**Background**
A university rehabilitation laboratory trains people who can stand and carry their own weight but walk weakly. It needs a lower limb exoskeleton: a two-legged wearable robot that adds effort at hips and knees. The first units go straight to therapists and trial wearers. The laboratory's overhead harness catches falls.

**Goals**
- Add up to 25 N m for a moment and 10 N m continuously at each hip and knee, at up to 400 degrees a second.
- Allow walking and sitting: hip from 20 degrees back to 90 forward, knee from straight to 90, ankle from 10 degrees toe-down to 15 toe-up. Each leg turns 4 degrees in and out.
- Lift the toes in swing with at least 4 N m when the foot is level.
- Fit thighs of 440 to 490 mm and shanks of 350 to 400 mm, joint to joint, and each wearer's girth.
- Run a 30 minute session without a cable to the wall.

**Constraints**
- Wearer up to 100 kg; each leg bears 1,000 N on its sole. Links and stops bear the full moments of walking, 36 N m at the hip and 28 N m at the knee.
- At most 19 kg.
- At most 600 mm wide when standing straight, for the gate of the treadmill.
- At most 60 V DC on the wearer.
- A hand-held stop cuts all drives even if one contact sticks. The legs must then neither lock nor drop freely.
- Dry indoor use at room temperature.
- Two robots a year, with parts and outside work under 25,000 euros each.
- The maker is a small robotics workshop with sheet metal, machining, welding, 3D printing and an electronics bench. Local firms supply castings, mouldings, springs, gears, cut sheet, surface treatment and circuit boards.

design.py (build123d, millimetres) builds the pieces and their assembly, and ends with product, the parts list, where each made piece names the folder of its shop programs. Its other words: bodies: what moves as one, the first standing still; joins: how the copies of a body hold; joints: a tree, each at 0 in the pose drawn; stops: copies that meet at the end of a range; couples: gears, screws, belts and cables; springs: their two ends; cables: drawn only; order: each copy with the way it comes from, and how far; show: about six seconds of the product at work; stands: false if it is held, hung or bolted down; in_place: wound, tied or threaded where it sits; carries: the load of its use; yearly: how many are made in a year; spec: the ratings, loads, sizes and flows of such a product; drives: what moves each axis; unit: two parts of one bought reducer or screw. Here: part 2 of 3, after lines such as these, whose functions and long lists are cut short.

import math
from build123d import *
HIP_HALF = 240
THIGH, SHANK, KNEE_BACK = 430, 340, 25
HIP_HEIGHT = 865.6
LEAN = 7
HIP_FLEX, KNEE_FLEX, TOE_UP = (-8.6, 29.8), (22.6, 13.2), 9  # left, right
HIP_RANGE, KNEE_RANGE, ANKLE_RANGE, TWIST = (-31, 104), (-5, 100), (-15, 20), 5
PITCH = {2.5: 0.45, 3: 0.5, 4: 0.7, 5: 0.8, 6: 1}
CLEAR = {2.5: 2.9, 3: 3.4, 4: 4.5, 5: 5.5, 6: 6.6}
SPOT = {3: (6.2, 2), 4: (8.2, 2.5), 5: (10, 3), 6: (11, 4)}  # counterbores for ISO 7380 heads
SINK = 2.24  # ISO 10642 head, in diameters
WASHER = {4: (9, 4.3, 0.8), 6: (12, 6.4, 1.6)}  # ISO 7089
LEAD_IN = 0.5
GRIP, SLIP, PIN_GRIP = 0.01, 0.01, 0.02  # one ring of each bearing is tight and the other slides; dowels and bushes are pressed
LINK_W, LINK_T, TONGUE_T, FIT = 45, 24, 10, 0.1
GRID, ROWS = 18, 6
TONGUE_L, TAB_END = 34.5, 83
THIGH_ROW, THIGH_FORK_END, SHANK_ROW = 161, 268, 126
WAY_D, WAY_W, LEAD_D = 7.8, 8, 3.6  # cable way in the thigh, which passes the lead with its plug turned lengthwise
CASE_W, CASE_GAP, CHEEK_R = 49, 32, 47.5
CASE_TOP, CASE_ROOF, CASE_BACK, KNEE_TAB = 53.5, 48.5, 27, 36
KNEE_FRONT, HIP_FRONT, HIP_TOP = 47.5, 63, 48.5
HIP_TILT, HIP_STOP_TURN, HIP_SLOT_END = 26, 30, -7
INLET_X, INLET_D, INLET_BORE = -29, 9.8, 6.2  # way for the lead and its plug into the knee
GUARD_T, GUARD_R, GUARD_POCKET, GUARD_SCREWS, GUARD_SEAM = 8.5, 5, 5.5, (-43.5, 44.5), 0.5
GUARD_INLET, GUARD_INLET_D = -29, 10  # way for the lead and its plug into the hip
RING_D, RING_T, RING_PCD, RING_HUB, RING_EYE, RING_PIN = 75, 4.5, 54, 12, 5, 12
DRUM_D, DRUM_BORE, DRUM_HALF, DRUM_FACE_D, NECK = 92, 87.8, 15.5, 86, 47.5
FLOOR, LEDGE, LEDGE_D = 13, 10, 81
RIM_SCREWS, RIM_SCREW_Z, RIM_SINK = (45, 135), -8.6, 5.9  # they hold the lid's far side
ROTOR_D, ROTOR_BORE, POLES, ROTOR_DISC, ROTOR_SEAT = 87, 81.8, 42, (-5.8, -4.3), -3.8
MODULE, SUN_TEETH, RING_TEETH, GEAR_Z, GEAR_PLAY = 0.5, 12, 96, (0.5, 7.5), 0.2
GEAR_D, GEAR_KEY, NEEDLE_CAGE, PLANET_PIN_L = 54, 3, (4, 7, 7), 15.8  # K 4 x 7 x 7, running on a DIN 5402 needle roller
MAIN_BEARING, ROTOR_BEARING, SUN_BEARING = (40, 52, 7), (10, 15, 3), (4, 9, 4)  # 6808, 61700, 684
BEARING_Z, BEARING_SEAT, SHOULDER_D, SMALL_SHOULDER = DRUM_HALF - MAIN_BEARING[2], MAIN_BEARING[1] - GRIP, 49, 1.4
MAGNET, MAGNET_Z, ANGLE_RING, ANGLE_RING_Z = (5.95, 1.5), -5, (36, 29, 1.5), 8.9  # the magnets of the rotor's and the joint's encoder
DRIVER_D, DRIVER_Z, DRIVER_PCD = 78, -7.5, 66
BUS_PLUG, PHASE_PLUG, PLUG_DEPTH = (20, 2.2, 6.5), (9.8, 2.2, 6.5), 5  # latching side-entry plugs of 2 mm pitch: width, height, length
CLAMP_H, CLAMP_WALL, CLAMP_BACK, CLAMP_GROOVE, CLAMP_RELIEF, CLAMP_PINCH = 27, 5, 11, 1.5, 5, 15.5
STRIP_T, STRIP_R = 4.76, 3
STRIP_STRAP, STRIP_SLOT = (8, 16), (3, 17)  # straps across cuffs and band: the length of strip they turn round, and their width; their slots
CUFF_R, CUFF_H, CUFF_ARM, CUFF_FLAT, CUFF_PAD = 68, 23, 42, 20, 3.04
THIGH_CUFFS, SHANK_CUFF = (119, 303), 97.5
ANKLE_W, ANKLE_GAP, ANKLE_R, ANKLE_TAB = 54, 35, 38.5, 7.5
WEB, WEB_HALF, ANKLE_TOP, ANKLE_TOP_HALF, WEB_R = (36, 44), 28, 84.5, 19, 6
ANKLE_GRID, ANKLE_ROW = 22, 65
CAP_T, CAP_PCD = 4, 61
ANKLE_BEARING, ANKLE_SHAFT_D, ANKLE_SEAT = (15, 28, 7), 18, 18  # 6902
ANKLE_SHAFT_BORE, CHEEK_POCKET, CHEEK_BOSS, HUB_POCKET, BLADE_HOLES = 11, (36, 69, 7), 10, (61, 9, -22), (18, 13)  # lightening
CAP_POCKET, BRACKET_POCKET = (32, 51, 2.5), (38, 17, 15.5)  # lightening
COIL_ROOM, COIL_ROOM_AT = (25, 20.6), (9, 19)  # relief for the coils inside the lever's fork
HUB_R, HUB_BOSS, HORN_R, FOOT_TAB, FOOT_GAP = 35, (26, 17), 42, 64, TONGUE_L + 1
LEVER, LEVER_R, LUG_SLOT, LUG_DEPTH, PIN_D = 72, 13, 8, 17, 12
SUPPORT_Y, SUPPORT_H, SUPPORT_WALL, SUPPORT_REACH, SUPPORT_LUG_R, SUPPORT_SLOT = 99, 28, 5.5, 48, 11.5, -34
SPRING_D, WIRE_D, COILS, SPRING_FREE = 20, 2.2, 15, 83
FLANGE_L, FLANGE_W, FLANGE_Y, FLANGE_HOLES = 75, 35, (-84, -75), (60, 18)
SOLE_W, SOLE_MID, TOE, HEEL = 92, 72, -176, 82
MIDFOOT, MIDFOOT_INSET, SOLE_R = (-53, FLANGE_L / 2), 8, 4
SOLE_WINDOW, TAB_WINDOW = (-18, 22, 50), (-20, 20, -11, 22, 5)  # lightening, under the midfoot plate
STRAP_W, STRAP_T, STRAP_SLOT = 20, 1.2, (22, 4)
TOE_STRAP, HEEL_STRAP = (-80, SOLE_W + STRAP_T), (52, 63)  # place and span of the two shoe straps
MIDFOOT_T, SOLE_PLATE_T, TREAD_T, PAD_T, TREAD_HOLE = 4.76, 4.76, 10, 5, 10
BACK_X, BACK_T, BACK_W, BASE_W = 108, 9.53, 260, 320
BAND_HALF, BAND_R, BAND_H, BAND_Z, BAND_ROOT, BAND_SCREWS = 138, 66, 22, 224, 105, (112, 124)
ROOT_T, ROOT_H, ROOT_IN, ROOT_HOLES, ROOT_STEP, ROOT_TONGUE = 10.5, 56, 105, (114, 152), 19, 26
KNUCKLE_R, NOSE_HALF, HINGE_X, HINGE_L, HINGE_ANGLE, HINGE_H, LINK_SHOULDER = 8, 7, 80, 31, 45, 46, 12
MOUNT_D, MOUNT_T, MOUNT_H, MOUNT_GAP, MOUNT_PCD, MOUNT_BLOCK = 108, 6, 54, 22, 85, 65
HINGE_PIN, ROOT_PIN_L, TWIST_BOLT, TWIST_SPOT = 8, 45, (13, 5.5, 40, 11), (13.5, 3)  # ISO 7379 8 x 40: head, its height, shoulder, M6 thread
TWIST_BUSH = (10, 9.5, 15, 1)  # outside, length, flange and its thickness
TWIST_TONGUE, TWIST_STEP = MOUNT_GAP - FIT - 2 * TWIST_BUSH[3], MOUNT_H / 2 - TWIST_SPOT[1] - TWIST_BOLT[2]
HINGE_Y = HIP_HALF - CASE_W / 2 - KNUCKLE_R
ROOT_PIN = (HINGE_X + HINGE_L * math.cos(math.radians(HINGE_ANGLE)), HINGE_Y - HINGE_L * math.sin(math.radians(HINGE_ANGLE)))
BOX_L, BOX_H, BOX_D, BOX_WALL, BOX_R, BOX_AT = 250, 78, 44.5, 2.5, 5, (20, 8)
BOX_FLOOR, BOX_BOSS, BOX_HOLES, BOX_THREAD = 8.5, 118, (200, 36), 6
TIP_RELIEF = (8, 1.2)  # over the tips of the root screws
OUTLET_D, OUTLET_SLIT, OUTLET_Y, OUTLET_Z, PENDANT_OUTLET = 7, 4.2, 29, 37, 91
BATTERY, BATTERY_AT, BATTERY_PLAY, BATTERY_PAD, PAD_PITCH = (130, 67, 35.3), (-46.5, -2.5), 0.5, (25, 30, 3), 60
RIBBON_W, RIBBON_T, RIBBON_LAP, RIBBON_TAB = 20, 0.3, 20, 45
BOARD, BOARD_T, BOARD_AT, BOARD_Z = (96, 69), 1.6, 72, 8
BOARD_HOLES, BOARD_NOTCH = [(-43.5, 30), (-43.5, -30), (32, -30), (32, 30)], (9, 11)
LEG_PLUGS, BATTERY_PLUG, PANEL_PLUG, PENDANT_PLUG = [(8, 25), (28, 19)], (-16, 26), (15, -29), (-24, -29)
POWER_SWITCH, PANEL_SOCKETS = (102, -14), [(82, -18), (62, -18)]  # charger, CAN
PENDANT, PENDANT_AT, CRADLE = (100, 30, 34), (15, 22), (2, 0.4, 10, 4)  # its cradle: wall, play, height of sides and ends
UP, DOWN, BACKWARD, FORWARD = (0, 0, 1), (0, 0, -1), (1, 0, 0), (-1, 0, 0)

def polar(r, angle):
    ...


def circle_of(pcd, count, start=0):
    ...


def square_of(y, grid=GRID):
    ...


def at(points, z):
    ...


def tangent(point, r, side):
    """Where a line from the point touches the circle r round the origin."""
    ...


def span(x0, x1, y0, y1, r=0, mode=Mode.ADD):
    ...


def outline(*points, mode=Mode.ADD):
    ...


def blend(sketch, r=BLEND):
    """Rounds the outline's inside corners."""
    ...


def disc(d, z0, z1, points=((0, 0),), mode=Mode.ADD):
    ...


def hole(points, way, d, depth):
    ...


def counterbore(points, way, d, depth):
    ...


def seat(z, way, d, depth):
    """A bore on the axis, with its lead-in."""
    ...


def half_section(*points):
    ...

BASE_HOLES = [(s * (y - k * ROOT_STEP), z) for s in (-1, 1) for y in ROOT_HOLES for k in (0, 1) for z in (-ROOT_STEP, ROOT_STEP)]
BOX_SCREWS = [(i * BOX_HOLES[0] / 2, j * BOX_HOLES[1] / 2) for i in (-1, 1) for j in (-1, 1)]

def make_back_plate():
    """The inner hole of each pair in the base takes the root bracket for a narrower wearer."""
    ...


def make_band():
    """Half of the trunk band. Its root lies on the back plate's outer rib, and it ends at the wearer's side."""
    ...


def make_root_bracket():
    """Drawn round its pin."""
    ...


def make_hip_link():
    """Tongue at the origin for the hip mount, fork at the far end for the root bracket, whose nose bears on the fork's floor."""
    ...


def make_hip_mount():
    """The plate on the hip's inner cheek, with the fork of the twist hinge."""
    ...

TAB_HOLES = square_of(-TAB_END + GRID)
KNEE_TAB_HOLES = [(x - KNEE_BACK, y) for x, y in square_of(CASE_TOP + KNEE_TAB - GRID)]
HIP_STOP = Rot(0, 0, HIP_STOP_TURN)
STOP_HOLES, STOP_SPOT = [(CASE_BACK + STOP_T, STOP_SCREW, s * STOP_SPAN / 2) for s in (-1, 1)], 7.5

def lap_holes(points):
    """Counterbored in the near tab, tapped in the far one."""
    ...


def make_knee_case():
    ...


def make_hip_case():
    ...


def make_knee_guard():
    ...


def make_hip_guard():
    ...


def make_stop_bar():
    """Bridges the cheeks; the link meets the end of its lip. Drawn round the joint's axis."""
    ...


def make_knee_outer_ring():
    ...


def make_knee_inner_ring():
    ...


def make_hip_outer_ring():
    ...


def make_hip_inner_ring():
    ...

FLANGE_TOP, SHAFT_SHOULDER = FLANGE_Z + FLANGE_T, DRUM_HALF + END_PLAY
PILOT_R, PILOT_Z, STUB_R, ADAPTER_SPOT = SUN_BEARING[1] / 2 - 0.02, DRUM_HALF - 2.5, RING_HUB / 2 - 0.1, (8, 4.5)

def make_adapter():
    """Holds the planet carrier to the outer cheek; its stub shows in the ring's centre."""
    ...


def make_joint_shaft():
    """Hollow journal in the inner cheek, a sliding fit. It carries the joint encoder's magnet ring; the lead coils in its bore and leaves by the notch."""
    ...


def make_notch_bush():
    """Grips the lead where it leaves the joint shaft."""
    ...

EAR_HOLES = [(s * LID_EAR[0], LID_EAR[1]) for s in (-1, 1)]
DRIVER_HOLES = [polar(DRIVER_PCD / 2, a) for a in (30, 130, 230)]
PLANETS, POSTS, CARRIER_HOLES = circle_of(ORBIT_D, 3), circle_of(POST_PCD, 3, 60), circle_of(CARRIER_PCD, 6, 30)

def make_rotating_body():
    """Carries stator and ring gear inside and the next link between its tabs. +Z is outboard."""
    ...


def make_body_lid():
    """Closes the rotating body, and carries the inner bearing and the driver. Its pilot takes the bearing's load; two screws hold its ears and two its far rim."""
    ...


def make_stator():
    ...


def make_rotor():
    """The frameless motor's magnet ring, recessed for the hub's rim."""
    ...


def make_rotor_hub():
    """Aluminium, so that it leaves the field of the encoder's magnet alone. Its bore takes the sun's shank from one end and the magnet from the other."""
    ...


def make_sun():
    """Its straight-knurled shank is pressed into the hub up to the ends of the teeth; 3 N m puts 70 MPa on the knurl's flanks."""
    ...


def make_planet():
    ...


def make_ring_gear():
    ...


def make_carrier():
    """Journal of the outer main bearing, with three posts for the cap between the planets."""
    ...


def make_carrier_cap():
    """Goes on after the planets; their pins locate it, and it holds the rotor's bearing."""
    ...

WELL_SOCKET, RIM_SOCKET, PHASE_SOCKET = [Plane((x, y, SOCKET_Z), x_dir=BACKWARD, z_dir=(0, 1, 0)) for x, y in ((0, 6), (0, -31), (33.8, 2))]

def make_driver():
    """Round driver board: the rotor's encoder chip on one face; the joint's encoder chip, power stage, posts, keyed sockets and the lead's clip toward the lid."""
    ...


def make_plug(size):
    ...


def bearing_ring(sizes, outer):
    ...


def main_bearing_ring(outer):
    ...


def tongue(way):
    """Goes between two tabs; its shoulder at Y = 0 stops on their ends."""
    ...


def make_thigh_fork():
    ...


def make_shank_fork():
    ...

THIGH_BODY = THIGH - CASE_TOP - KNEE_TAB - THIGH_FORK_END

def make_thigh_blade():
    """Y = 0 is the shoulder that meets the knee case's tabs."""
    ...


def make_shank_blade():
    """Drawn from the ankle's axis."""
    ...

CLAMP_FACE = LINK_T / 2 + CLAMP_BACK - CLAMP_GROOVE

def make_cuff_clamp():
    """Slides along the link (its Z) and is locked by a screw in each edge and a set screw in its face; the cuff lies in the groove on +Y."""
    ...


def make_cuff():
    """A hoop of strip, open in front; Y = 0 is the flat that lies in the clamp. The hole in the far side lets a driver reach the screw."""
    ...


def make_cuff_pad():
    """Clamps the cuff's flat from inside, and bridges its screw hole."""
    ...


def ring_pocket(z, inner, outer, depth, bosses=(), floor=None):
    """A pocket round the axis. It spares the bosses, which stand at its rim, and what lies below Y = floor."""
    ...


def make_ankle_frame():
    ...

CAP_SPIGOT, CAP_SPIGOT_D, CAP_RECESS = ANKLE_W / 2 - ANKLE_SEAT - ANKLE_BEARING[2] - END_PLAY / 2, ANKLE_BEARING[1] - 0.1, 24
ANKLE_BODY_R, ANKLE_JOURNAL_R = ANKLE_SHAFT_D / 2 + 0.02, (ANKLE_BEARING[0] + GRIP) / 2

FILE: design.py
def make_ankle_cap():
    """Its spigot retains the bearing's outer ring, with end play."""
    r, spigot = RING_D / 2, CAP_SPIGOT_D / 2
    with BuildPart() as cap:
        revolve(half_section((0, CAP_POCKET[2]), (CAP_RECESS / 2, CAP_POCKET[2]), (CAP_RECESS / 2, -CAP_SPIGOT), (spigot - LEAD_IN, -CAP_SPIGOT),
                             (spigot, LEAD_IN - CAP_SPIGOT), (spigot, 0), (r, 0), (r, CAP_T - LEAD_IN), (r - LEAD_IN, CAP_T), (0, CAP_T)), Axis.Z)
        ring_pocket(CAP_POCKET[2], *CAP_POCKET)
        counterbore(at(circle_of(CAP_PCD, 4), CAP_T), DOWN, 4, CAP_T)
    return cap.part


def make_ankle_shaft():
    body, journal, end = ANKLE_BODY_R, ANKLE_JOURNAL_R, ANKLE_SEAT + ANKLE_BEARING[2]
    half = [(0, end), (journal - LEAD_IN, end), (journal, end - LEAD_IN), (journal, ANKLE_SEAT), (body - LEAD_IN, ANKLE_SEAT), (body, ANKLE_SEAT - LEAD_IN)]
    with BuildPart() as shaft:
        revolve(half_section(*half, *[(r, -z) for r, z in half[::-1]]), Axis.Z)
        hole([(0, 0, end)], DOWN, ANKLE_SHAFT_BORE, 2 * end)
    return shaft.part


def make_connection_plate():
    """Hub, spring lever and foot tabs; the two horns stop on the frame's web."""
    touch = math.degrees(math.asin(WEB[0] / HORN_R))
    front, rear = 180 - touch + ANKLE_RANGE[1], touch + ANKLE_RANGE[0]
    root = polar(HUB_R, 140)
    ex, ey = tangent((root[0] + LEVER, root[1]), LEVER_R, 1)
    with BuildPart() as plate:
        with BuildSketch() as plan:
            Circle(HUB_R)
            with Locations((-LEVER, 0)):
                Circle(LEVER_R)
            outline(root, (ex - LEVER, ey), (ex - LEVER, -ey), (root[0], -root[1]))
            outline(polar(HUB_R - 5, front - 3), polar(HORN_R, front), polar(HORN_R - 1, front + 14), polar(HUB_R - 5, front + 14))
            outline(polar(HUB_R - 5, rear + 3), polar(HORN_R, rear), tangent(polar(HORN_R, rear), HUB_R, -1), (0, 0))
            span(-LINK_W / 2, LINK_W / 2, -FOOT_TAB, 0)
            blend(plan)
        extrude(amount=LINK_T / 2, both=True)
        disc(HUB_BOSS[0], -HUB_BOSS[1], HUB_BOSS[1])
        with BuildSketch():
            span(-LINK_W, LINK_W, -FOOT_TAB - 1, FOOT_GAP - FOOT_TAB)
        extrude(amount=TONGUE_T / 2, both=True, mode=Mode.SUBTRACT)
        with BuildSketch():
            span(-2 * LEVER, LUG_DEPTH - LEVER, -HUB_R, HUB_R)
        extrude(amount=LUG_SLOT / 2, both=True, mode=Mode.SUBTRACT)
        for s in (-1, 1):
            seat(s * HUB_BOSS[1], (0, 0, -s), ANKLE_SHAFT_D, HUB_BOSS[1])
            ring_pocket(s * LINK_T / 2, HUB_BOSS[0], *HUB_POCKET[:2], floor=HUB_POCKET[2])
        disc(COIL_ROOM[0], -COIL_ROOM[1] / 2, COIL_ROOM[1] / 2, [(COIL_ROOM_AT[0] - LEVER, COIL_ROOM_AT[1])], Mode.SUBTRACT)
        hole([(-LEVER, 0, LINK_T / 2)], DOWN, PIN_D, LINK_T)
        lap_holes(square_of(GRID - FOOT_TAB))
    return plate.part


def make_spring_support():
    """Straddles the shank from the front and carries the upper spring pin."""
    inside, outside = LINK_T / 2 + FIT / 2, LINK_T / 2 + SUPPORT_WALL
    with BuildPart() as support:
        with BuildSketch() as side:
            span(-LINK_W / 2 - SUPPORT_WALL, LINK_W / 2, -SUPPORT_H / 2, SUPPORT_H / 2)
            fillet(side.vertices().group_by(Axis.X)[-1], 3)
        extrude(amount=outside, both=True)
        with BuildSketch() as lug:
            span(-LINK_W / 2 - SUPPORT_WALL, -LINK_W / 2, -SUPPORT_H / 2, SUPPORT_H / 2)
            span(-SUPPORT_REACH, -LINK_W / 2, -SUPPORT_LUG_R, SUPPORT_LUG_R)
            with Locations((-SUPPORT_REACH, 0)):
                Circle(SUPPORT_LUG_R)
            blend(lug, 2.45)
        extrude(amount=LINK_T / 2, both=True)
        for x0, x1, half in ((-LINK_W / 2 - FIT, LINK_W, inside), (-2 * SUPPORT_REACH, SUPPORT_SLOT, LUG_SLOT / 2)):
            with BuildSketch():
                span(x0, x1, -SUPPORT_H, SUPPORT_H)
            extrude(amount=half, both=True, mode=Mode.SUBTRACT)
        hole([(-SUPPORT_REACH, 0, LINK_T / 2)], DOWN, PIN_D, LINK_T)
        hole(at(square_of(0), outside), DOWN, CLEAR[5], outside)
        hole(at(square_of(0), 0), DOWN, 5, outside)
    return support.part


PIN_R, PIN_GROOVE = PIN_D / 2 + 0.015, (6, 3.15)


def make_spring_pin():
    """The spring's loop rides in the groove."""
    r, end = PIN_R, LINK_T / 2
    half = [(0, end), (r - LEAD_IN, end), (r, end - LEAD_IN), (r, PIN_GROOVE[1] / 2), (PIN_GROOVE[0] / 2, PIN_GROOVE[1] / 2)]
    with BuildPart() as pin:
        revolve(half_section(*half, *[(x, -z) for x, z in half[::-1]]), Axis.Z)
    return pin.part


UPPER_PIN, LOWER_PIN = Vector(-SUPPORT_REACH, SUPPORT_Y), Vector(polar(LEVER, 180 - TOE_UP))
HOOK = (PIN_GROOVE[0] + WIRE_D) / 2
SPRING_FITTED = (UPPER_PIN - LOWER_PIN).length + 2 * HOOK


def make_spring():
    loop = (SPRING_D - WIRE_D) / 2
    with BuildPart() as spring:
        disc(SPRING_D, 2 * loop - WIRE_D / 2, SPRING_FITTED - 2 * loop + WIRE_D / 2)
        hole([(0, 0, 0)], UP, SPRING_D - 2 * WIRE_D, SPRING_FITTED)
        with BuildSketch(Plane.XZ):
            for centre, inward in ((loop, 1), (SPRING_FITTED - loop, -1)):
                with Locations((0, centre)):
                    Circle(SPRING_D / 2)
                span(-SPRING_D / 2, SPRING_D / 2, centre, centre + inward * (loop + WIRE_D))
                with Locations((0, centre)):
                    Circle(SPRING_D / 2 - WIRE_D, mode=Mode.SUBTRACT)
            span(-SPRING_D, SPRING_D, 0, SPRING_FITTED, mode=Mode.INTERSECT)
        extrude(amount=WIRE_D / 2, both=True)
    return spring.part


FLANGE_SCREWS = [(i * FLANGE_HOLES[0] / 2, j * FLANGE_HOLES[1] / 2) for i in (-1, 1) for j in (-1, 1)]
MIDFOOT_SCREWS = [(x, SOLE_MID + j * (SOLE_W / 2 - MIDFOOT_INSET)) for x in (MIDFOOT[0] + MIDFOOT_INSET, MIDFOOT[1] - MIDFOOT_INSET) for j in (-1, 1)]


def make_foot_bracket():
    """Y = 0 is the shoulder under the connection plate's tabs."""
    with BuildPart() as bracket:
        with BuildSketch(Plane.XZ.offset(-FLANGE_Y[1] - FOOT_TAB)):
            RectangleRounded(FLANGE_L, FLANGE_W, SOLE_R)
        extrude(amount=FLANGE_Y[1] - FLANGE_Y[0])
        with BuildSketch():
            span(-LINK_W / 2, LINK_W / 2, FLANGE_Y[1] + FOOT_TAB, 0)
        extrude(amount=LINK_T / 2, both=True)
        extrude(tongue(1), amount=LINK_W / 2, both=True)
        hole(at(square_of(GRID), TONGUE_T), DOWN, CLEAR[6], LINK_T)
        with BuildSketch(Plane.XZ.offset(-FLANGE_Y[0] - FOOT_TAB)):
            RectangleRounded(*BRACKET_POCKET[:2], 6)
        extrude(amount=-BRACKET_POCKET[2], mode=Mode.SUBTRACT)
        hole([(x, FLANGE_Y[1] + FOOT_TAB, z) for x, z in FLANGE_SCREWS], (0, -1, 0), 5, FLANGE_Y[1] - FLANGE_Y[0])
    return bracket.part


def sole_outline(x0=TOE, x1=HEEL, tab=True):
    """The sole between x0 and x1, with or without the side tab for the foot bracket."""
    edge = SOLE_MID - SOLE_W / 2
    with BuildSketch() as plan:
        with Locations(((TOE + HEEL) / 2, SOLE_MID)):
            SlotOverall(HEEL - TOE, SOLE_W)
        span(x0, x1, 0, 2 * SOLE_MID, mode=Mode.INTERSECT)
        if tab:
            span(-FLANGE_L / 2, FLANGE_L / 2, -FLANGE_W / 2, SOLE_MID, SOLE_R)
            fillet([v for v in plan.vertices() if abs(abs(v.X) - FLANGE_L / 2) < 0.01 and abs(v.Y - edge) < 0.01], SOLE_R)
    return plan.sketch


def strap_slots(x, across):
    with BuildSketch() as slots, Locations(*[(x, SOLE_MID + s * across / 2) for s in (-1, 1)]):
        RectangleRounded(*STRAP_SLOT, 1)
    return slots.sketch


def make_midfoot_plate():
    with BuildPart() as plate:
        extrude(sole_outline(*MIDFOOT), amount=MIDFOOT_T)
        hole(at(FLANGE_SCREWS, 0), UP, CLEAR[5], MIDFOOT_T)
        hole(at(MIDFOOT_SCREWS, 0), UP, 3, MIDFOOT_T)
    return plate.part


def make_sole_plate():
    """The forefoot bends at every step, and is left unpierced."""
    with BuildPart() as plate:
        extrude(sole_outline(), amount=SOLE_PLATE_T)
        hole(at(FLANGE_SCREWS, 0), UP, SPOT[5][0], SOLE_PLATE_T)  # the heads pass through and bear on the midfoot plate
        hole(at(MIDFOOT_SCREWS, 0), UP, CLEAR[3], SOLE_PLATE_T)
        extrude(strap_slots(*HEEL_STRAP), amount=SOLE_PLATE_T, mode=Mode.SUBTRACT)
        with BuildSketch():
            span(*SOLE_WINDOW[:2], SOLE_MID - SOLE_WINDOW[2] / 2, SOLE_MID + SOLE_WINDOW[2] / 2, 10)
            span(*TAB_WINDOW)
        extrude(amount=SOLE_PLATE_T, mode=Mode.SUBTRACT)
    return plate.part


def make_tread():
    with BuildPart() as tread:
        extrude(sole_outline(), amount=TREAD_T)
        hole(at(FLANGE_SCREWS + MIDFOOT_SCREWS, 0), UP, TREAD_HOLE, TREAD_T)
    return tread.part


def make_toe_pad():
    with BuildPart() as pad:
        extrude(sole_outline(x1=MIDFOOT[0] - 1, tab=False), amount=PAD_T)
    return pad.part


def make_heel_pad():
    with BuildPart() as pad:
        extrude(sole_outline(x0=MIDFOOT[1] + 1, tab=False), amount=PAD_T)
        extrude(strap_slots(*HEEL_STRAP), amount=PAD_T, mode=Mode.SUBTRACT)
    return pad.part


def make_strap(across, top=SOLE_PLATE_T + PAD_T, width=STRAP_W):
    """Passes under the sole plate and up, through its slots at the heel and round its edges at the toe, to close over the shoe; without a shoe it lies folded flat on the pad.
    Those of cuffs and band turn round the tips of the strip; without a wearer they lie straight."""
    with BuildPart() as strap:
        with BuildSketch(Plane.YZ):
            span(-(across + STRAP_T) / 2, (across + STRAP_T) / 2, -STRAP_T, top + STRAP_T, STRAP_T)
            span(-(across - STRAP_T) / 2, (across - STRAP_T) / 2, 0, top, mode=Mode.SUBTRACT)
        extrude(amount=width / 2, both=True)
    return strap.part


# ---------------------------------------------------------------- controller box

BATTERY_PADS = [(BATTERY_AT[0] + s * PAD_PITCH / 2, BATTERY_AT[1]) for s in (-1, 1)]
LID_SCREWS = [(s * BOX_BOSS, 0) for s in (-1, 1)]
BOARD_POSTS = [(BOARD_AT + x, y) for x, y in BOARD_HOLES]
OUTLETS = [*[Plane((s * (BOX_L / 2 - BOX_WALL), OUTLET_Y, OUTLET_Z), x_dir=UP, z_dir=(s, 0, 0)) for s in (-1, 1)],
           Plane((PENDANT_OUTLET, BOX_H / 2 - BOX_WALL, OUTLET_Z), x_dir=UP, z_dir=(0, 1, 0))]  # left leg, right leg, pendant
CRADLE_FLOOR = Plane((PENDANT_AT[0], BOX_H / 2, PENDANT_AT[1]), x_dir=BACKWARD, z_dir=(0, 1, 0))


def make_box():
    """Each outlet is slit to the rim, so that its lead is laid in with the plugs on. The pendant's cradle is on top."""
    (bx, by), (length, height, _) = BATTERY_AT, BATTERY
    wall, play, sides, ends = CRADLE
    with BuildPart() as box:
        with BuildSketch():
            RectangleRounded(BOX_L, BOX_H, BOX_R)
        extrude(amount=BOX_D)
        with BuildSketch(Plane.XY.offset(BOX_WALL)):
            RectangleRounded(BOX_L - 2 * BOX_WALL, BOX_H - 2 * BOX_WALL, BOX_R - BOX_WALL)
            span(-BOX_L, bx - length / 2 - BATTERY_PLAY, -4, 4, 2, mode=Mode.SUBTRACT)
            span(BOX_BOSS - 4, BOX_L, -4, 4, 2, mode=Mode.SUBTRACT)
        extrude(amount=BOX_D, mode=Mode.SUBTRACT)
        with BuildSketch(), Locations(*BATTERY_PADS):
            Rectangle(BATTERY_PAD[0] + 2, BATTERY_PAD[1] + 2)
        extrude(amount=BOX_FLOOR - BATTERY_PAD[2])
        with BuildSketch():
            span(bx - length / 3, bx + length / 3, by + height / 2 + BATTERY_PLAY, BOX_H / 2 - 1)
            span(bx + length / 2 + BATTERY_PLAY, bx + length / 2 + BATTERY_PLAY + 1.4, -20, 20)
        extrude(amount=BOX_FLOOR + 6)
        with BuildSketch():
            span(bx - RIBBON_W / 2 - 1, bx + RIBBON_W / 2 + 1, by + height / 2 - RIBBON_LAP, BOX_H / 2 - 1)
        extrude(amount=BOX_FLOOR - RIBBON_T)
        disc(8, 0, BOARD_Z, BOARD_POSTS)
        hole(at(BOARD_POSTS, BOARD_Z), DOWN, 4, 6)
        hole(at(LID_SCREWS, BOX_D), DOWN, 4, 7)
        hole(at(BOX_SCREWS, 0), UP, CLEAR[4], BOX_WALL)
        hole([(x - BOX_AT[0], y - BOX_AT[1], 0) for x, y in BASE_HOLES if abs(x - BOX_AT[0]) < BOX_L / 2 - BOX_R], UP, *TIP_RELIEF)
        with BuildSketch(*OUTLETS):
            Circle(OUTLET_D / 2)
            span(0, BOX_D - OUTLET_Z, -OUTLET_SLIT / 2, OUTLET_SLIT / 2)
        extrude(amount=BOX_WALL, mode=Mode.SUBTRACT)
        with BuildSketch(CRADLE_FLOOR):
            RectangleRounded(PENDANT[0] + 2 * (play + wall), PENDANT[2] + 2 * (play + wall), wall)
            Rectangle(PENDANT[0] + 2 * play, PENDANT[2] + 2 * play, mode=Mode.SUBTRACT)
        extrude(amount=sides)
        with BuildSketch(CRADLE_FLOOR.offset(ends)):
            Rectangle(PENDANT[0] + 4 * wall, PENDANT[2] + 2 * play)
        extrude(amount=sides, mode=Mode.SUBTRACT)
    return box.part


def make_box_lid():
    with BuildPart() as lid:
        with BuildSketch():
            RectangleRounded(BOX_L, BOX_H, BOX_R)
            with Locations(POWER_SWITCH):
                Rectangle(13.4, 19.4, mode=Mode.SUBTRACT)
        extrude(amount=BOX_WALL)
        with BuildSketch(), GridLocations(1, BOX_H - 2 * BOX_WALL - 2.6, 1, 2):
            with Locations((BOARD_AT - 20, 0)):
                Rectangle(40, 2)
        extrude(amount=-2)
        hole(at(PANEL_SOCKETS, 0), UP, 8.3, BOX_WALL)
        hole(at(LID_SCREWS, 0), UP, CLEAR[3], BOX_WALL)
    return lid.part


def make_board():
    with BuildPart() as board:
        with BuildSketch():
            RectangleRounded(*BOARD, 2)
            span(BOARD[0] / 2 - BOARD_NOTCH[0], BOARD[0], -BOARD_NOTCH[1] / 2, BOARD_NOTCH[1] / 2, 1, mode=Mode.SUBTRACT)
        extrude(amount=BOARD_T)
        hole(at(BOARD_HOLES, 0), UP, 3.2, BOARD_T)
        hole([(BATTERY_PLUG[0] + s * 2.5, BATTERY_PLUG[1], 0) for s in (-1, 1)], UP, 1.8, BOARD_T)  # XT30 pins
    return board.part


def make_block(length, width, height, r):
    with BuildPart() as block:
        with BuildSketch():
            RectangleRounded(length, width, r)
        extrude(amount=height)
    return block.part


def make_ribbon():
    """Bonded to the box at one end; it passes under the pack and lies on top of it. A pull peels the pack off its pads."""
    near_side, far_side, top = -BATTERY[1] / 2, BATTERY[1] / 2, BATTERY[2]
    with BuildPart() as ribbon:
        with BuildSketch(Plane.YZ):
            span(near_side - RIBBON_T, far_side, -RIBBON_T, top + RIBBON_T)
            span(near_side, far_side, 0, top, mode=Mode.SUBTRACT)
            span(near_side + RIBBON_TAB, far_side, top, 2 * top, mode=Mode.SUBTRACT)
        extrude(amount=RIBBON_W / 2, both=True)
    return ribbon.part


def make_pendant():
    """Held by the wearer or the therapist: a key to walk and pause, a key for the programme (speed, sit, stand), a lamp, and the stop button in its end."""
    length, height, width = PENDANT
    with BuildPart() as pendant:
        with BuildSketch(Plane.YZ), Locations((0, height / 2)):
            RectangleRounded(width, height, 7)
        extrude(amount=length / 2, both=True)
        fillet(pendant.faces().filter_by(Axis.X).edges(), 2)
        disc(12, height, height + 2, [(-22, 0), (0, 0)])
        disc(5, height, height + 1.5, [(18, 0)])
        hole([(-length / 2, 0, height / 2)], BACKWARD, 16, 18)
    return pendant.part


def make_stop_button():
    with BuildPart() as button:
        revolve(half_section((0, -18), (8, -18), (8, 0), (10, 0), (10, 3), (7, 3), (7, 9), (14.5, 11), (14.5, 16), (12, 19), (7, 20.5), (0, 20.5)), Axis.Z)
    return button.part


def make_panel_socket():
    with BuildPart() as socket:
        revolve(half_section((0, -13), (3.25, -13), (3.25, -8), (4, -8), (4, 0), (5, 0), (5, 2), (2.8, 2), (2.8, -7), (0, -7)), Axis.Z)
    return socket.part


def make_socket_nut():
    """ISO 4035"""
    with BuildPart() as nut:
        with BuildSketch():
            RegularPolygon(13 / 2, 6, major_radius=False)
            Circle(8 / 2, mode=Mode.SUBTRACT)
        extrude(amount=4)
    return nut.part


def make_power_switch():
    with BuildPart() as switch:
        with BuildSketch():
            Rectangle(13, 19)
        extrude(amount=-18)
        with BuildSketch():
            RectangleRounded(15, 21, 1)
        extrude(amount=2)
        with BuildSketch(Plane.YZ):
            outline((-7.5, 2), (7.5, 2), (7.5, 6), (0, 3.5), (-7.5, 3.5))
        extrude(amount=5, both=True)
        with BuildSketch(Plane.YZ):
            outline((-10.1, -BOX_WALL - 0.1), (10.1, -BOX_WALL - 0.1), (9.5, -9), (-9.5, -9))
        extrude(amount=3, both=True)
    return switch.part


def make_grommet(hole_d, wall):
    """A strain-relief bush: its two halves close on the lead and snap into the hole."""
    with BuildPart() as grommet:
        disc(hole_d, 0, wall)
        disc(hole_d + 1.4, -1.2, 0)
        disc(hole_d + 2.4, wall, wall + 1.2)
        hole([(0, 0, -2)], UP, LEAD_D, wall + 4)
    return grommet.part


# ---------------------------------------------------------------- standard parts

def key_socket(d, top):
    with BuildSketch(Plane.XY.offset(top)) as socket:
        RegularPolygon({2.5: 1.5, 3: 2, 4: 2.5, 5: 3, 6: 4}[d] / 2, 6, major_radius=False)
    return socket.sketch


def make_button_screw(d, length):
    """ISO 7380"""
    r, top = (5.25 if d == 6 else 0.95 * d), 0.55 * d
    with BuildPart() as screw:
        with BuildSketch(Plane.XZ):
            with BuildLine():
                Polyline((0.4 * r, top), (0, top), (0, -length), (d / 2 - 0.5, -length), (d / 2, 0.5 - length), (d / 2, 0), (r, 0), (r, 0.15 * top))
                RadiusArc((r, 0.15 * top), (0.4 * r, top), -1.3 * r)
            make_face()
        revolve(axis=Axis.Z)
        extrude(key_socket(d, top), amount=-0.4 * d, mode=Mode.SUBTRACT)
    return screw.part


def make_sunk_screw(d, length):
    """ISO 10642"""
    with BuildPart() as screw:
        revolve(half_section((0, 0), (0, -length), (d / 2, -length), (d / 2, (1 - SINK) * d / 2), (SINK * d / 2, 0)), Axis.Z)
        extrude(key_socket(d, 0), amount=-0.4 * d, mode=Mode.SUBTRACT)
    return screw.part


def make_cap_screw(d, length):
    """ISO 4762"""
    with BuildPart() as screw:
        disc(d, -length, 0)
        disc(1.5 * d + 1, 0, d)
        extrude(key_socket(d + 1, d), amount=-0.5 * d, mode=Mode.SUBTRACT)
    return screw.part


def make_set_screw(d, length):
    """ISO 4026"""
    with BuildPart() as screw:
        disc(d, -length, 0)
        chamfer(screw.edges().group_by(Axis.Z)[0], 0.6)
        extrude(key_socket(d - 1, 0), amount=-0.5 * d, mode=Mode.SUBTRACT)
    return screw.part


def make_sleeve(outer, inner, length):
    """A washer, cable bush, needle cage or magnet ring."""
    with BuildPart() as sleeve:
        disc(outer, 0, length)
        hole([(0, 0, 0)], UP, inner, length)
    return sleeve.part


def make_insert(d, length):
    with BuildPart() as insert:
        disc(d + 1, -length, 0)
        hole([(0, 0, 0)], DOWN, d, length)
    return insert.part


def make_shoulder_screw():
    """ISO 7379"""
    head, height, shoulder, thread = TWIST_BOLT
    with BuildPart() as screw:
        disc(HINGE_PIN - 0.02, -shoulder, 0)
        chamfer(screw.edges().group_by(Axis.Z)[0], 0.6)
        disc(head, 0, height)
        disc(6, -shoulder - thread, -shoulder)
        extrude(key_socket(6, height), amount=-3.3, mode=Mode.SUBTRACT)
    return screw.part


def make_twist_bush():
    """Z = 0 is the underside of its flange."""
    outside, length, flange, thickness = TWIST_BUSH
    with BuildPart() as bush:
        disc(outside + PIN_GRIP, thickness - length, 0)
        disc(flange, 0, thickness)
        hole([(0, 0, thickness)], DOWN, HINGE_PIN + 0.02, length)
    return bush.part


def make_dowel(d, length):
    """An ISO 2338 pin, or a hardened DIN 5402 needle roller."""
    with BuildPart() as dowel:
        disc(d, 0, length)
        chamfer(dowel.edges().filter_by(GeomType.CIRCLE), d / 10)
    return dowel.part


def make_magnet():
    with BuildPart() as magnet:
        disc(MAGNET[0], 0, MAGNET[1])
    return magnet.part


# ---------------------------------------------------------------- places: left before right, hips before knees

SIDES = ("left", "right")
STILL, OVER, ABOUT = Rot(0, 0, 0), Rot(180, 0, 0), Rot(0, 180, 0)
TRUNK = Pos(0, 0, HIP_HEIGHT) * Rot(0, -LEAN, 0)
PELVIS = [TRUNK * OVER, TRUNK]
BACK = TRUNK * Plane.YZ.offset(BACK_X).location
BOX = BACK * Pos(*BOX_AT, BACK_T)
BOARD_TOP, LID_TOP = BOX * Pos(BOARD_AT, 0, BOARD_Z + BOARD_T), BOX * Pos(0, 0, BOX_D + BOX_WALL)
BANDS = [TRUNK * Pos(BACK_X, 0, BAND_Z) * turn for turn in (OVER, STILL)]
MOUNT = [p * Pos(0, HIP_HALF - CASE_W / 2) * Rot(90, 0, 0) for p in PELVIS]
HIP = [TRUNK * Pos(0, s * HIP_HALF, 0) * Rot(90, 0, 0) for s in (-1, 1)]
UPPER = [hip * Rot(0, 0, -a) for hip, a in zip(HIP, HIP_FLEX)]
KNEE = [thigh * Pos(KNEE_BACK, -THIGH) for thigh in UPPER]
LOWER = [knee * Rot(0, 0, a) for knee, a in zip(KNEE, KNEE_FLEX)]
ANKLE = [shank * Pos(0, -SHANK) for shank in LOWER]
FOOT = [ankle * Rot(0, 0, -TOE_UP) for ankle in ANKLE]
DRUM = [link * turn for link, turn in zip(UPPER + LOWER, 2 * (STILL, ABOUT))]
CASE = [hip * Rot(0, 0, HIP_TILT) * ABOUT for hip in HIP] + KNEE
INBOARD = (1, -1, -1, 1)  # along each case's Z
NOTCH = 2 * [150 + HIP_TILT] + 2 * [150]
INNER = [case * Rot(0, 0, a) * (STILL if s > 0 else OVER) for case, a, s in zip(CASE, NOTCH, INBOARD)]
OUTER = [inner * OVER * Rot(0, 0, 30) for inner in INNER]
GUARD = [case * Pos(-front, 0) * Rot(0, -90, 0) for case, front in zip(CASE, 2 * [HIP_FRONT] + 2 * [KNEE_FRONT])]
STOP = [case * turn for case, turn in zip(CASE, 2 * [HIP_STOP] + 2 * [STILL])]
CLAMP = [DRUM[j] * Pos(0, -y) * Rot(-90, 0, 0) * (STILL, ABOUT)[i] for i in (0, 1) for j, y in ((i, THIGH_CUFFS[0]), (i, THIGH_CUFFS[1]), (i + 2, SHANK_CUFF))]
CLAMP_BOLTS = [clamp * turn * Pos(LINK_W / 2 + 6, 0) * Rot(0, 90, 0) for clamp in CLAMP for turn in (STILL, ABOUT)]
SET_SCREWS = [clamp * Pos(CLAMP_PINCH, -LINK_T / 2 - CLAMP_WALL) * Rot(90, 0, 0) for clamp in CLAMP]
RIM = [drum * Rot(0, 0, a) * Pos((DRUM_D - RIM_SINK + 2.5 * SINK) / 2, 0, RIM_SCREW_Z) * Rot(0, 90, 0) for drum in DRUM for a in RIM_SCREWS]
TWIST_AXIS, CRADLED = [pelvis * Pos(HINGE_X, HINGE_Y) for pelvis in PELVIS], BOX * CRADLE_FLOOR.location
CAP = [ankle * turn * Pos(0, 0, ANKLE_W / 2) for ankle in ANKLE for turn in (STILL, OVER)]
SPRING = Plane(LOWER_PIN, x_dir=(UPPER_PIN - LOWER_PIN).cross(Vector(UP)), z_dir=UPPER_PIN - LOWER_PIN).location * Pos(0, 0, -HOOK)
SOLE_PLATE_Y = FLANGE_Y[0] - MIDFOOT_T - SOLE_PLATE_T
LEG_CONNECTOR, BATTERY_CONNECTOR = (15.6, 7.4, 17.5, 0.5), (10.2, 5.2, 19, 1.5)
PANEL_CONNECTOR, PENDANT_CONNECTOR = (19.9, 5.8, 10, 0.5), (22.4, 5.8, 10, 0.5)


def spread(frames, points, turn=STILL):
    return [frame * Pos(*p) * turn for frame in frames for p in points]


def layer(y, thickness):
    """A layer of both soles, with its underside at y: the same blank, turned over for the right foot."""
    return [FOOT[0] * Pos(0, y) * Rot(-90, 0, 0), FOOT[1] * Pos(0, y + thickness) * Rot(90, 0, 0)]


def from_below(points, height):
    return [foot * Pos(x, height, s * y) * Rot(90, 0, 0) for foot, s in zip(FOOT, (-1, 1)) for x, y in points]


def across_soles(x):
    return [foot * Pos(x, SOLE_PLATE_Y, s * SOLE_MID) * Rot(-90, 0, 0) for foot, s in zip(FOOT, (-1, 1))]


def laps(z):
    """The four screws that set the length of each thigh and shank."""
    return [drum * Pos(x, -first_row - k * GRID, z) for drum, first_row in zip(DRUM, 2 * [THIGH_ROW] + 2 * [SHANK_ROW])
            for x in (-GRID / 2, GRID / 2) for k in (ROWS - 3, ROWS - 1)]


def copies(piece, places):
    return [place * piece for place in places]


if __name__ == "__main__":
    assembly = Compound(children=[
        BACK * make_back_plate(),  # Back plate-1
        *copies(make_band(), BANDS),  # Trunk band
        BANDS[1] * Pos(-BAND_R, 0) * Rot(0, 90, 0) * make_strap(2 * (BAND_HALF + BAND_R) + STRAP_T, *STRIP_STRAP),  # Trunk strap-1
        *copies(make_button_screw(5, 12), spread(BANDS, [(-STRIP_T, y) for y in BAND_SCREWS], Rot(0, -90, 0))),  # Band screw
        *copies(make_root_bracket(), spread(PELVIS, [ROOT_PIN])),  # Root bracket
        *copies(make_button_screw(6, 20), spread(PELVIS, [(BACK_X - ROOT_T, y, s * ROOT_STEP) for y in ROOT_HOLES for s in (-1, 1)], Rot(0, -90, 0))),  # Root screw
        *copies(make_hip_link(), spread(PELVIS, [(HINGE_X, HINGE_Y)], Rot(0, 0, -HINGE_ANGLE))),  # Hip link
        *copies(make_dowel(HINGE_PIN, ROOT_PIN_L), spread(PELVIS, [(*ROOT_PIN, -ROOT_PIN_L / 2)])),  # Root pin
        *copies(make_twist_bush(), [axis * turn * Pos(0, 0, TWIST_TONGUE / 2) for axis in TWIST_AXIS for turn in (STILL, OVER)]),  # Twist bush
        *copies(make_hip_mount(), MOUNT),  # Hip mount
        *copies(make_shoulder_screw(), spread(TWIST_AXIS, [(0, 0, MOUNT_H / 2 - TWIST_SPOT[1])])),  # Twist bolt

        *copies(make_button_screw(4, 10), spread(MOUNT, at(circle_of(MOUNT_PCD, 6), MOUNT_T - SPOT[4][1]))),  # Mount screw
        *copies(make_hip_case(), CASE[:2]),  # Hip case
        *copies(make_knee_case(), CASE[2:]),  # Knee case
        *copies(make_hip_guard(), GUARD[:2]),  # Hip guard
        *copies(make_knee_guard(), GUARD[2:]),  # Knee guard
        *copies(make_grommet(GUARD_INLET_D, GUARD_T - GUARD_POCKET), spread(GUARD[:2], [(0, GUARD_INLET, GUARD_POCKET)])),  # Hip grommet
        *copies(make_sleeve(INLET_D, INLET_BORE, CASE_TOP - CASE_ROOF), spread(KNEE, [(INLET_X, CASE_TOP)], Rot(90, 0, 0))),  # Knee bush
        *copies(make_button_screw(3, 12), spread(GUARD, [(0, y, GUARD_T - SPOT[3][1]) for y in GUARD_SCREWS])),  # Guard screw
        *copies(make_stop_bar(), STOP),  # Stop bar
        *copies(make_cap_screw(4, 12), spread(STOP, STOP_HOLES, Rot(0, 90, 0))),  # Stop screw
        *copies(make_adapter(), OUTER),  # Motor adapter
        *copies(make_cap_screw(4, 12), spread(OUTER, at(CARRIER_HOLES, FLANGE_TOP - ADAPTER_SPOT[1]))),  # Adapter screw
        *copies(make_joint_shaft(), INNER),  # Joint shaft
        *copies(make_sleeve(*ANGLE_RING), spread(INNER, [(0, 0, ANGLE_RING_Z)])),  # Angle ring
        *copies(make_notch_bush(), INNER),  # Notch bush
        *copies(make_hip_outer_ring(), spread(HIP[:1], [(0, 0, FLANGE_TOP)]) + spread(HIP[1:], [(0, 0, -FLANGE_TOP)], OVER)),  # Hip outer ring
        *copies(make_hip_inner_ring(), spread(MOUNT, [(0, 0, FLANGE_TOP - CASE_W / 2)])),  # Hip inner ring
        *copies(make_knee_outer_ring(), spread(OUTER[2:], [(0, 0, FLANGE_TOP)])),  # Knee outer ring
        *copies(make_knee_inner_ring(), spread(INNER[2:], [(0, 0, FLANGE_TOP)], Rot(0, 0, 30))),  # Knee inner ring
        *copies(make_button_screw(5, 10), spread([f * t for f in OUTER for t in (STILL, OVER)], at(circle_of(RING_PCD, 6), FLANGE_TOP + RING_T - SPOT[5][1]))),  # Ring screw
        *copies(make_rotating_body(), DRUM),  # Rotating body
        *copies(make_body_lid(), DRUM),  # Body lid
        *copies(make_sunk_screw(3, 8), spread(DRUM, at(EAR_HOLES, -DRUM_HALF), OVER)),  # Lid screw
        *copies(make_sunk_screw(2.5, 6), RIM),  # Rim screw
        *copies(make_driver(), DRUM),  # Servo driver
        *copies(make_sunk_screw(3, 6), spread(DRUM, at(DRIVER_HOLES, -DRUM_HALF), OVER)),  # Driver screw
        *copies(make_plug(BUS_PLUG), [d * WELL_SOCKET.location for d in DRUM] + [d * RIM_SOCKET.location for d in DRUM[:2]]),  # Bus plug
        *copies(make_plug(PHASE_PLUG), [d * PHASE_SOCKET.location for d in DRUM]),  # Phase plug
        *copies(make_stator(), DRUM),  # Stator
        *copies(make_rotor(), DRUM),  # Rotor
        *copies(make_rotor_hub(), DRUM),  # Rotor hub
        *copies(make_magnet(), spread(DRUM, [(0, 0, MAGNET_Z)])),  # Encoder magnet
        *copies(make_sun(), DRUM),  # Sun gear
        *copies(make_ring_gear(), DRUM),  # Ring gear
        *copies(make_carrier(), OUTER),  # Planet carrier
        *copies(make_carrier_cap(), OUTER),  # Carrier cap
        *copies(make_sunk_screw(3, 10), spread(OUTER, at(POSTS, ROTOR_SEAT), OVER)),  # Carrier screw
        *copies(make_dowel(NEEDLE_CAGE[0], PLANET_PIN_L), spread(OUTER, at(PLANETS, ROTOR_SEAT + 0.3))),  # Planet pin
        *copies(make_sleeve(NEEDLE_CAGE[1], NEEDLE_CAGE[0], NEEDLE_CAGE[2]), spread(OUTER, at(PLANETS, GEAR_Z[0]))),  # Needle cage
        *copies(make_planet(), spread(OUTER, PLANETS)),  # Planet gear
        *copies(main_bearing_ring(True), spread(DRUM, [(0, 0, BEARING_Z), (0, 0, -DRUM_HALF)])),  # Joint bearing outer
        *copies(main_bearing_ring(False), spread(DRUM, [(0, 0, BEARING_Z), (0, 0, -DRUM_HALF)])),  # Joint bearing inner
        *copies(bearing_ring(ROTOR_BEARING, True), spread(DRUM, [(0, 0, ROTOR_SEAT)])),  # Rotor bearing outer
        *copies(bearing_ring(ROTOR_BEARING, False), spread(DRUM, [(0, 0, ROTOR_SEAT)])),  # Rotor bearing inner
        *copies(bearing_ring(SUN_BEARING, True), spread(DRUM, [(0, 0, BEARING_Z)])),  # Sun bearing outer
        *copies(bearing_ring(SUN_BEARING, False), spread(DRUM, [(0, 0, BEARING_Z)])),  # Sun bearing inner
        *copies(make_thigh_fork(), spread(DRUM[:2], [(0, -TAB_END)])),  # Thigh fork
        *copies(make_thigh_blade(), spread(UPPER, [(0, -THIGH_FORK_END - THIGH_BODY)])),  # Thigh blade
        *copies(make_shank_fork(), spread(DRUM[2:], [(0, -TAB_END)])),  # Shank fork
        *copies(make_shank_blade(), ANKLE),  # Shank blade
        *copies(make_button_screw(6, 20), [p for frames, holes in ((DRUM, TAB_HOLES), (KNEE, KNEE_TAB_HOLES), (FOOT, square_of(GRID - FOOT_TAB)))
                                           for p in spread(frames, at(holes, LINK_T / 2 - SPOT[6][1]))]),  # Tab screw
        *copies(make_sleeve(*WASHER[6]), laps(LINK_T / 2)),  # Lap washer
        *copies(make_button_screw(6, 25), laps(LINK_T / 2 + WASHER[6][2])),  # Lap screw
        *copies(make_cuff_clamp(), CLAMP),  # Cuff clamp
        *copies(make_cap_screw(4, 6), CLAMP_BOLTS),  # Clamp bolt
        *copies(make_set_screw(5, 5), SET_SCREWS),  # Clamp screw
        *copies(make_strap(2 * CUFF_R + STRAP_T, *STRIP_STRAP), spread(CLAMP, [(-CUFF_ARM, CLAMP_FACE + CUFF_R)], Rot(0, 90, 0))),  # Cuff strap
        *copies(make_cuff(), spread(CLAMP, [(0, CLAMP_FACE)])),  # Cuff
        *copies(make_cuff_pad(), spread(CLAMP, [(0, CLAMP_FACE + STRIP_T)], Rot(-90, 0, 0))),  # Cuff pad
        *copies(make_button_screw(5, 16), spread(CLAMP, [(0, CLAMP_FACE + STRIP_T + CUFF_PAD)], Rot(-90, 0, 0))),  # Cuff screw
        *copies(make_ankle_frame(), ANKLE),  # Ankle frame
        *copies(make_button_screw(5, 35), spread(ANKLE, at(square_of(ANKLE_ROW, ANKLE_GRID), LINK_T / 2 + ANKLE_TAB - SPOT[5][1]))),  # Frame screw
        *copies(make_ankle_cap(), CAP),  # Ankle cap
        *copies(make_button_screw(4, 10), spread(CAP, at(circle_of(CAP_PCD, 4), CAP_T - SPOT[4][1]))),  # Cap screw
        *copies(bearing_ring(ANKLE_BEARING, True), spread(CAP, [(0, 0, ANKLE_SEAT - ANKLE_W / 2)])),  # Ankle bearing outer
        *copies(bearing_ring(ANKLE_BEARING, False), spread(CAP, [(0, 0, ANKLE_SEAT - ANKLE_W / 2)])),  # Ankle bearing inner
        *copies(make_ankle_shaft(), FOOT),  # Ankle shaft
        *copies(make_connection_plate(), FOOT),  # Connection plate
        *copies(make_spring_support(), spread(ANKLE, [(0, SUPPORT_Y)])),  # Spring support
        *copies(make_button_screw(5, 35), spread(ANKLE, at(square_of(SUPPORT_Y), LINK_T / 2 + SUPPORT_WALL))),  # Support screw
        *copies(make_spring(), [ankle * SPRING for ankle in ANKLE]),  # Ankle spring
        *copies(make_spring_pin(), spread(ANKLE, [UPPER_PIN, LOWER_PIN])),  # Spring pin
        *copies(make_foot_bracket(), spread(FOOT, [(0, -FOOT_TAB)])),  # Foot bracket
        *copies(make_midfoot_plate(), layer(FLANGE_Y[0] - MIDFOOT_T, MIDFOOT_T)),  # Midfoot plate
        *copies(make_toe_pad(), layer(FLANGE_Y[0] - MIDFOOT_T, PAD_T)),  # Toe pad
        *copies(make_heel_pad(), layer(FLANGE_Y[0] - MIDFOOT_T, PAD_T)),  # Heel pad
        *copies(make_sole_plate(), layer(SOLE_PLATE_Y, SOLE_PLATE_T)),  # Sole plate
        *copies(make_strap(TOE_STRAP[1]), across_soles(TOE_STRAP[0])),  # Toe strap
        *copies(make_strap(HEEL_STRAP[1]), across_soles(HEEL_STRAP[0])),  # Heel strap
        *copies(make_tread(), layer(SOLE_PLATE_Y - TREAD_T, TREAD_T)),  # Tread
        *copies(make_button_screw(5, 12), from_below(FLANGE_SCREWS, FLANGE_Y[0] - MIDFOOT_T)),  # Flange screw
        *copies(make_button_screw(3, 8), from_below(MIDFOOT_SCREWS, SOLE_PLATE_Y)),  # Midfoot screw
        BOX * make_box(),  # Controller box-1
        *copies(make_sleeve(*WASHER[4]), spread([BOX], at(BOX_SCREWS, BOX_WALL))),  # Box washer
        *copies(make_button_screw(4, 8), spread([BOX], at(BOX_SCREWS, BOX_WALL + WASHER[4][2]))),  # Box screw
        *copies(make_insert(3, 4), spread([BOX], at(BOARD_POSTS, BOARD_Z) + at(LID_SCREWS, BOX_D))),  # Box insert
        *copies(make_button_screw(3, 6), spread([BOARD_TOP], BOARD_HOLES) + spread([LID_TOP], LID_SCREWS)),  # Small screw
        *copies(make_grommet(OUTLET_D, BOX_WALL), [BOX * outlet.location for outlet in OUTLETS]),  # Box grommet
        *copies(make_block(*BATTERY_PAD, 1), spread([BOX], at(BATTERY_PADS, BOX_FLOOR - BATTERY_PAD[2]))),  # Battery pad
        BOX * Pos(*BATTERY_AT, BOX_FLOOR) * make_block(*BATTERY, 4),  # Battery-1
        BOX * Pos(*BATTERY_AT, BOX_FLOOR) * make_ribbon(),  # Battery ribbon-1
        BOARD_TOP * Pos(0, 0, -BOARD_T) * make_board(),  # Controller board-1
        *copies(make_block(*LEG_CONNECTOR), spread([BOARD_TOP], LEG_PLUGS)),  # Leg connector
        BOARD_TOP * Pos(*BATTERY_PLUG) * make_block(*BATTERY_CONNECTOR),  # Battery connector-1
        BOARD_TOP * Pos(*PANEL_PLUG) * make_block(*PANEL_CONNECTOR),  # Panel connector-1
        BOARD_TOP * Pos(*PENDANT_PLUG) * make_block(*PENDANT_CONNECTOR),  # Pendant connector-1
        LID_TOP * Pos(0, 0, -BOX_WALL) * make_box_lid(),  # Box lid-1
        CRADLED * make_pendant(),  # Pendant-1
        CRADLED * Pos(-PENDANT[0] / 2, 0, PENDANT[1] / 2) * Rot(0, -90, 0) * make_stop_button(),  # Stop button-1
        LID_TOP * Pos(*PANEL_SOCKETS[0]) * make_panel_socket(),  # Charging socket-1
        LID_TOP * Pos(*PANEL_SOCKETS[1]) * make_panel_socket(),  # Data socket-1
        *copies(make_socket_nut(), spread([LID_TOP], at(PANEL_SOCKETS, -BOX_WALL), OVER)),  # Socket nut
        LID_TOP * Pos(*POWER_SWITCH) * make_power_switch(),  # Power switch-1
    ])


# ---------------------------------------------------------------- product

def point(frame, *p):
    return list((frame * Pos(*p)).position)


def way(frame, v):
    return list(((frame * Pos(*v)).position - frame.position).normalized())


def named(piece, index=0, count=1):
    """The index-th set of count copies."""
    return [f"{piece}-{index * count + k + 1}" for k in range(count)]


def one(piece, index=0):
    return named(piece, index)[0]


def each(index, *pieces):
    return [one(piece, index) for piece in pieces]


def bearing(piece, index):
    return each(index, piece + " outer", piece + " inner")


def put(names, frame=None, v=UP, travel=40):
    return {"put": names, **({"from": way(frame, v), "travel": travel} if frame else {})}


def aside(group, steps, *way_in):
    """A group that is built aside, and then put in."""
    return [{"group": group, "steps": steps}, put(["@" + group], *way_in)]


def made(piece, material, finish):
    return piece, {"folder": piece.lower().replace(" ", "_"), "material": material, "finish": finish}


HARD, SOFT, CLEAR_FILM = "aluminium 7075-T6", "aluminium 6061-T6", "#e6dfe4 anodised aluminium"
REDUCER = "planetary gear set 9:1, module 0.5, 12/42/96 teeth, case-hardened, 30 N m peak"
MOTOR = "frameless outer-rotor brushless motor 8112, 48 V, 0.3 N m/A, 4 A rated, 10 A peak"
HAND_CONTROL = "hand pendant with two keys, a lamp and a latching emergency stop of two normally closed contacts, 60 V 1 A"
BEARINGS = {"Joint bearing": ("thin-section ball bearing 6808-2RS, 40 x 52 x 7", 19, 14),
            "Rotor bearing": ("ball bearing 61700, 10 x 15 x 3, radial clearance MC6 (0.020 to 0.028)", 0.8, 0.6)}
SCREWS = {"Band screw": "ISO7380 M5x12", "Root screw": "ISO7380 M6x20", "Mount screw": "ISO7380 M4x10", "Guard screw": "ISO7380 M3x12", "Stop screw": "ISO4762 M4x12",
          "Adapter screw": "ISO4762 M4x12", "Ring screw": "ISO7380 M5x10", "Lid screw": "ISO10642 M3x8", "Rim screw": "ISO10642 M2.5x6", "Driver screw": "ISO10642 M3x6",
          "Carrier screw": "ISO10642 M3x10", "Tab screw": "ISO7380 M6x20", "Lap screw": "ISO7380 M6x25", "Clamp bolt": "ISO4762 M4x6", "Clamp screw": "ISO4026 M5x5",
          "Cuff screw": "ISO7380 M5x16", "Frame screw": "ISO7380 M5x35", "Cap screw": "ISO7380 M4x10", "Support screw": "ISO7380 M5x35", "Flange screw": "ISO7380 M5x12",
          "Midfoot screw": "ISO7380 M3x8", "Box screw": "ISO7380 M4x8", "Small screw": "ISO7380 M3x6"}


def male_thread(d, pitch, z0, z1):
    return [{"male": True, "d": d, "pitch": pitch, "from": [0, 0, z0], "to": [0, 0, z1]}]


def tapped_holes(points, d, z0, z1):
    return [{"male": False, "d": d, "pitch": PITCH[d], "from": [x, y, z0], "to": [x, y, z1]} for x, y in points]


def unit(name, material, finish, grams, **more):
    return {"bought": name, "material": material, "finish": finish, "grams": grams, **more}


PIECES = dict([
    *[made(p, HARD, CLEAR_FILM) for p in ("Root bracket", "Hip link", "Hip mount", "Hip case", "Knee case", "Rotating body", "Body lid", "Motor adapter", "Joint shaft",
                                          "Thigh blade", "Shank blade")],
    *[made(p, SOFT, CLEAR_FILM) for p in ("Hip guard", "Knee guard", "Hip outer ring", "Hip inner ring", "Knee outer ring", "Knee inner ring", "Shank fork", "Cuff clamp",
                                          "Foot bracket")],
    *[made(p, "PA12", "white plastic") for p in ("Controller box", "Box lid")],
    *[made(p, HARD, "#f4f2f4 anodised aluminium") for p in ("Trunk band", "Cuff")],
    *[made(p, "foam", "#4a4a4c rubber") for p in ("Toe pad", "Heel pad")],
    made("Tread", "foam", "#353236 rubber"),
    made("Back plate", SOFT, "#f0f0f0 anodised aluminium"),
    made("Thigh fork", HARD, "#8486a0 anodised aluminium"),
    made("Ankle frame", HARD, "#504ca0 anodised aluminium"),
    made("Ankle cap", SOFT, "#a09a45 anodised aluminium"),
    made("Connection plate", HARD, "#00989e anodised aluminium"),
    made("Spring support", SOFT, "#00989e anodised aluminium"),
    made("Midfoot plate", HARD, "#ffb87c anodised aluminium"),
    made("Sole plate", HARD, "#a8480f anodised aluminium"),
    made("Stop bar", "steel C45", "zinc steel"),
    made("Ankle shaft", "stainless steel 303", "stainless steel"),
    made("Spring pin", "stainless steel 303", "stainless steel"),
    made("Ankle spring", "spring steel", "#c8c414 paint"),
    made("Controller board", "FR4", "green plastic"),
    *[made(p, HARD, CLEAR_FILM) for p in ("Cuff pad", "Rotor hub", "Planet carrier", "Carrier cap")],
    *[(p, {"bought": size, "finish": "blackened steel"}) for p, size in SCREWS.items()],
    *[(f"{p} {r}", unit(name, "steel", "steel", g)) for p, (name, *grams) in BEARINGS.items() for r, g in zip(("outer", "inner"), grams)],
    *[(f"{p} {r}", {"bought": size}) for p, size in (("Sun bearing", "BEARING 684"), ("Ankle bearing", "BEARING 6902")) for r in ("outer", "inner")],
    ("Root pin", {"bought": "ISO2338 8x45"}),
    ("Planet pin", unit("DIN 5402 needle roller 4 x 15.8 G2, 100Cr6, 58 to 65 HRC, ground", "steel", "steel", 1.6)),
    ("Box insert", {"bought": "INSERT M3x4"}),
    ("Box washer", {"bought": "ISO7089 M4"}),
    ("Lap washer", {"bought": "ISO7089 M6"}),
    ("Socket nut", {"bought": "ISO4035 M8x1"}),
    ("Twist bolt", unit("ISO 7379 shoulder screw 8 x 40, M6, hardened and ground", "steel", "blackened steel", 22,
                        threads=male_thread(6, PITCH[6], -TWIST_BOLT[2], -TWIST_BOLT[2] - TWIST_BOLT[3]))),
    ("Twist bush", unit("flanged plain bush 8 x 10 x 9.5, steel-backed bronze with PTFE", "bronze", "bronze", 2.5)),
    ("Stator", unit(MOTOR, "steel", "copper", 205)),
    ("Rotor", unit(MOTOR, "steel", "blackened steel", 60)),
    ("Sun gear", unit(REDUCER, "steel", "steel", 2.5)),
    ("Planet gear", unit(REDUCER, "steel", "steel", 16)),
    ("Ring gear", unit(REDUCER, "steel", "steel", 29)),
    ("Needle cage", unit("needle roller cage K 4 x 7 x 7", "steel", "steel", 0.5)),
    ("Encoder magnet", unit("diametrically magnetised disc magnet 6 x 1.5", "steel", "nickel", 0.3)),
    ("Angle ring", unit("magnet ring 36 x 29 x 1.5 for an off-axis absolute encoder", "steel", "blackened steel", 2.5)),
    ("Servo driver", unit("servo driver board 48 V, 12 A peak, CAN, separate logic supply, with absolute encoders for rotor and joint", "FR4", "green plastic", 26,
                          threads=tapped_holes(DRIVER_HOLES, 3, -FLOOR, DRIVER_Z))),
    ("Bus plug", unit("keyed latching low-profile plug, 2 mm pitch, 8 ways of 5 A", "PA6", "white plastic", 0.5)),
    ("Phase plug", unit("keyed latching low-profile plug, 2 mm pitch, 3 ways of 5 A, 10 A for a moment", "PA6", "white plastic", 0.3)),
    ("Hip grommet", unit("split rubber strain-relief grommet for a 10 mm hole", "rubber", "black rubber", 0.5)),
    ("Box grommet", unit("split rubber strain-relief grommet for a 7 mm hole", "rubber", "black rubber", 0.3)),
    ("Knee bush", unit("split rubber cable bush for a 9.8 mm hole", "rubber", "black rubber", 0.3)),
    ("Notch bush", unit("split rubber cable grip for a 12 mm notch", "rubber", "black rubber", 0.3)),
    *[(p, unit("hook-and-loop strap 20 wide, with a ring", "fabric", "#4a4a4c fabric", 9)) for p in ("Toe strap", "Heel strap")],
    *[(p, unit("hook-and-loop strap 16 wide, with a ring", "fabric", "#4a4a4c fabric", g)) for p, g in (("Cuff strap", 9), ("Trunk strap", 20))],
    ("Battery", unit("lithium-ion battery pack 13S1P 48 V 3 Ah, 35 A peak, with protection board and thermistor", "PVC", "blue plastic", 660)),
    ("Battery pad", unit("self-adhesive hook-and-loop pad 25 x 30, both halves", "PA6", "black plastic", 0.8)),
    ("Battery ribbon", unit("woven pull ribbon 20 wide, self-adhesive at one end", "fabric", "red fabric", 1)),
    ("Leg connector", unit("Micro-Fit 3.0 header 2 x 4 with its keyed plug, 2 x 8.5 A a pole", "PA6", "black plastic", 4)),
    ("Battery connector", unit("XT30 header with its keyed plug, 30 A peak", "PA6", "yellow plastic", 2)),
    ("Panel connector", unit("JST XH header, 7 ways, with its keyed plug", "PA6", "white plastic", 1.5)),
    ("Pendant connector", unit("JST XH header, 8 ways, with its keyed plug", "PA6", "white plastic", 1.5)),
    ("Pendant", unit(HAND_CONTROL, "ABS", "light grey plastic", 45)),
    ("Stop button", unit(HAND_CONTROL, "PA6", "red plastic", 21)),
    ("Charging socket", unit("M8 panel socket, 3 ways, 60 V 3 A, for a 54.6 V 1.5 A charger", "brass", "nickel", 4, threads=male_thread(8, 1, 0, -8))),
    ("Data socket", unit("M8 panel socket, 4 ways, for the laboratory's CAN adapter", "brass", "nickel", 4, threads=male_thread(8, 1, 0, -8))),
    ("Power switch", unit("snap-in rocker switch 13 x 19, 60 V 2 A", "PA6", "black plastic", 5)),
])

# Each driven joint j: the body that carries its case, and the one that turns.
HOLDER = [f"{side} hip" for side in SIDES] + [f"{side} thigh" for side in SIDES]
TURNER = [f"{side} {link}" for link in ("thigh", "shank") for side in SIDES]
AXIS = [f"{side} {joint}" for joint in ("hip", "knee") for side in SIDES]
ROTOR = [axis + " rotor" for axis in AXIS]


def own(j, piece):
    return one(("Hip " if j < 2 else "Knee ") + piece, j % 2)
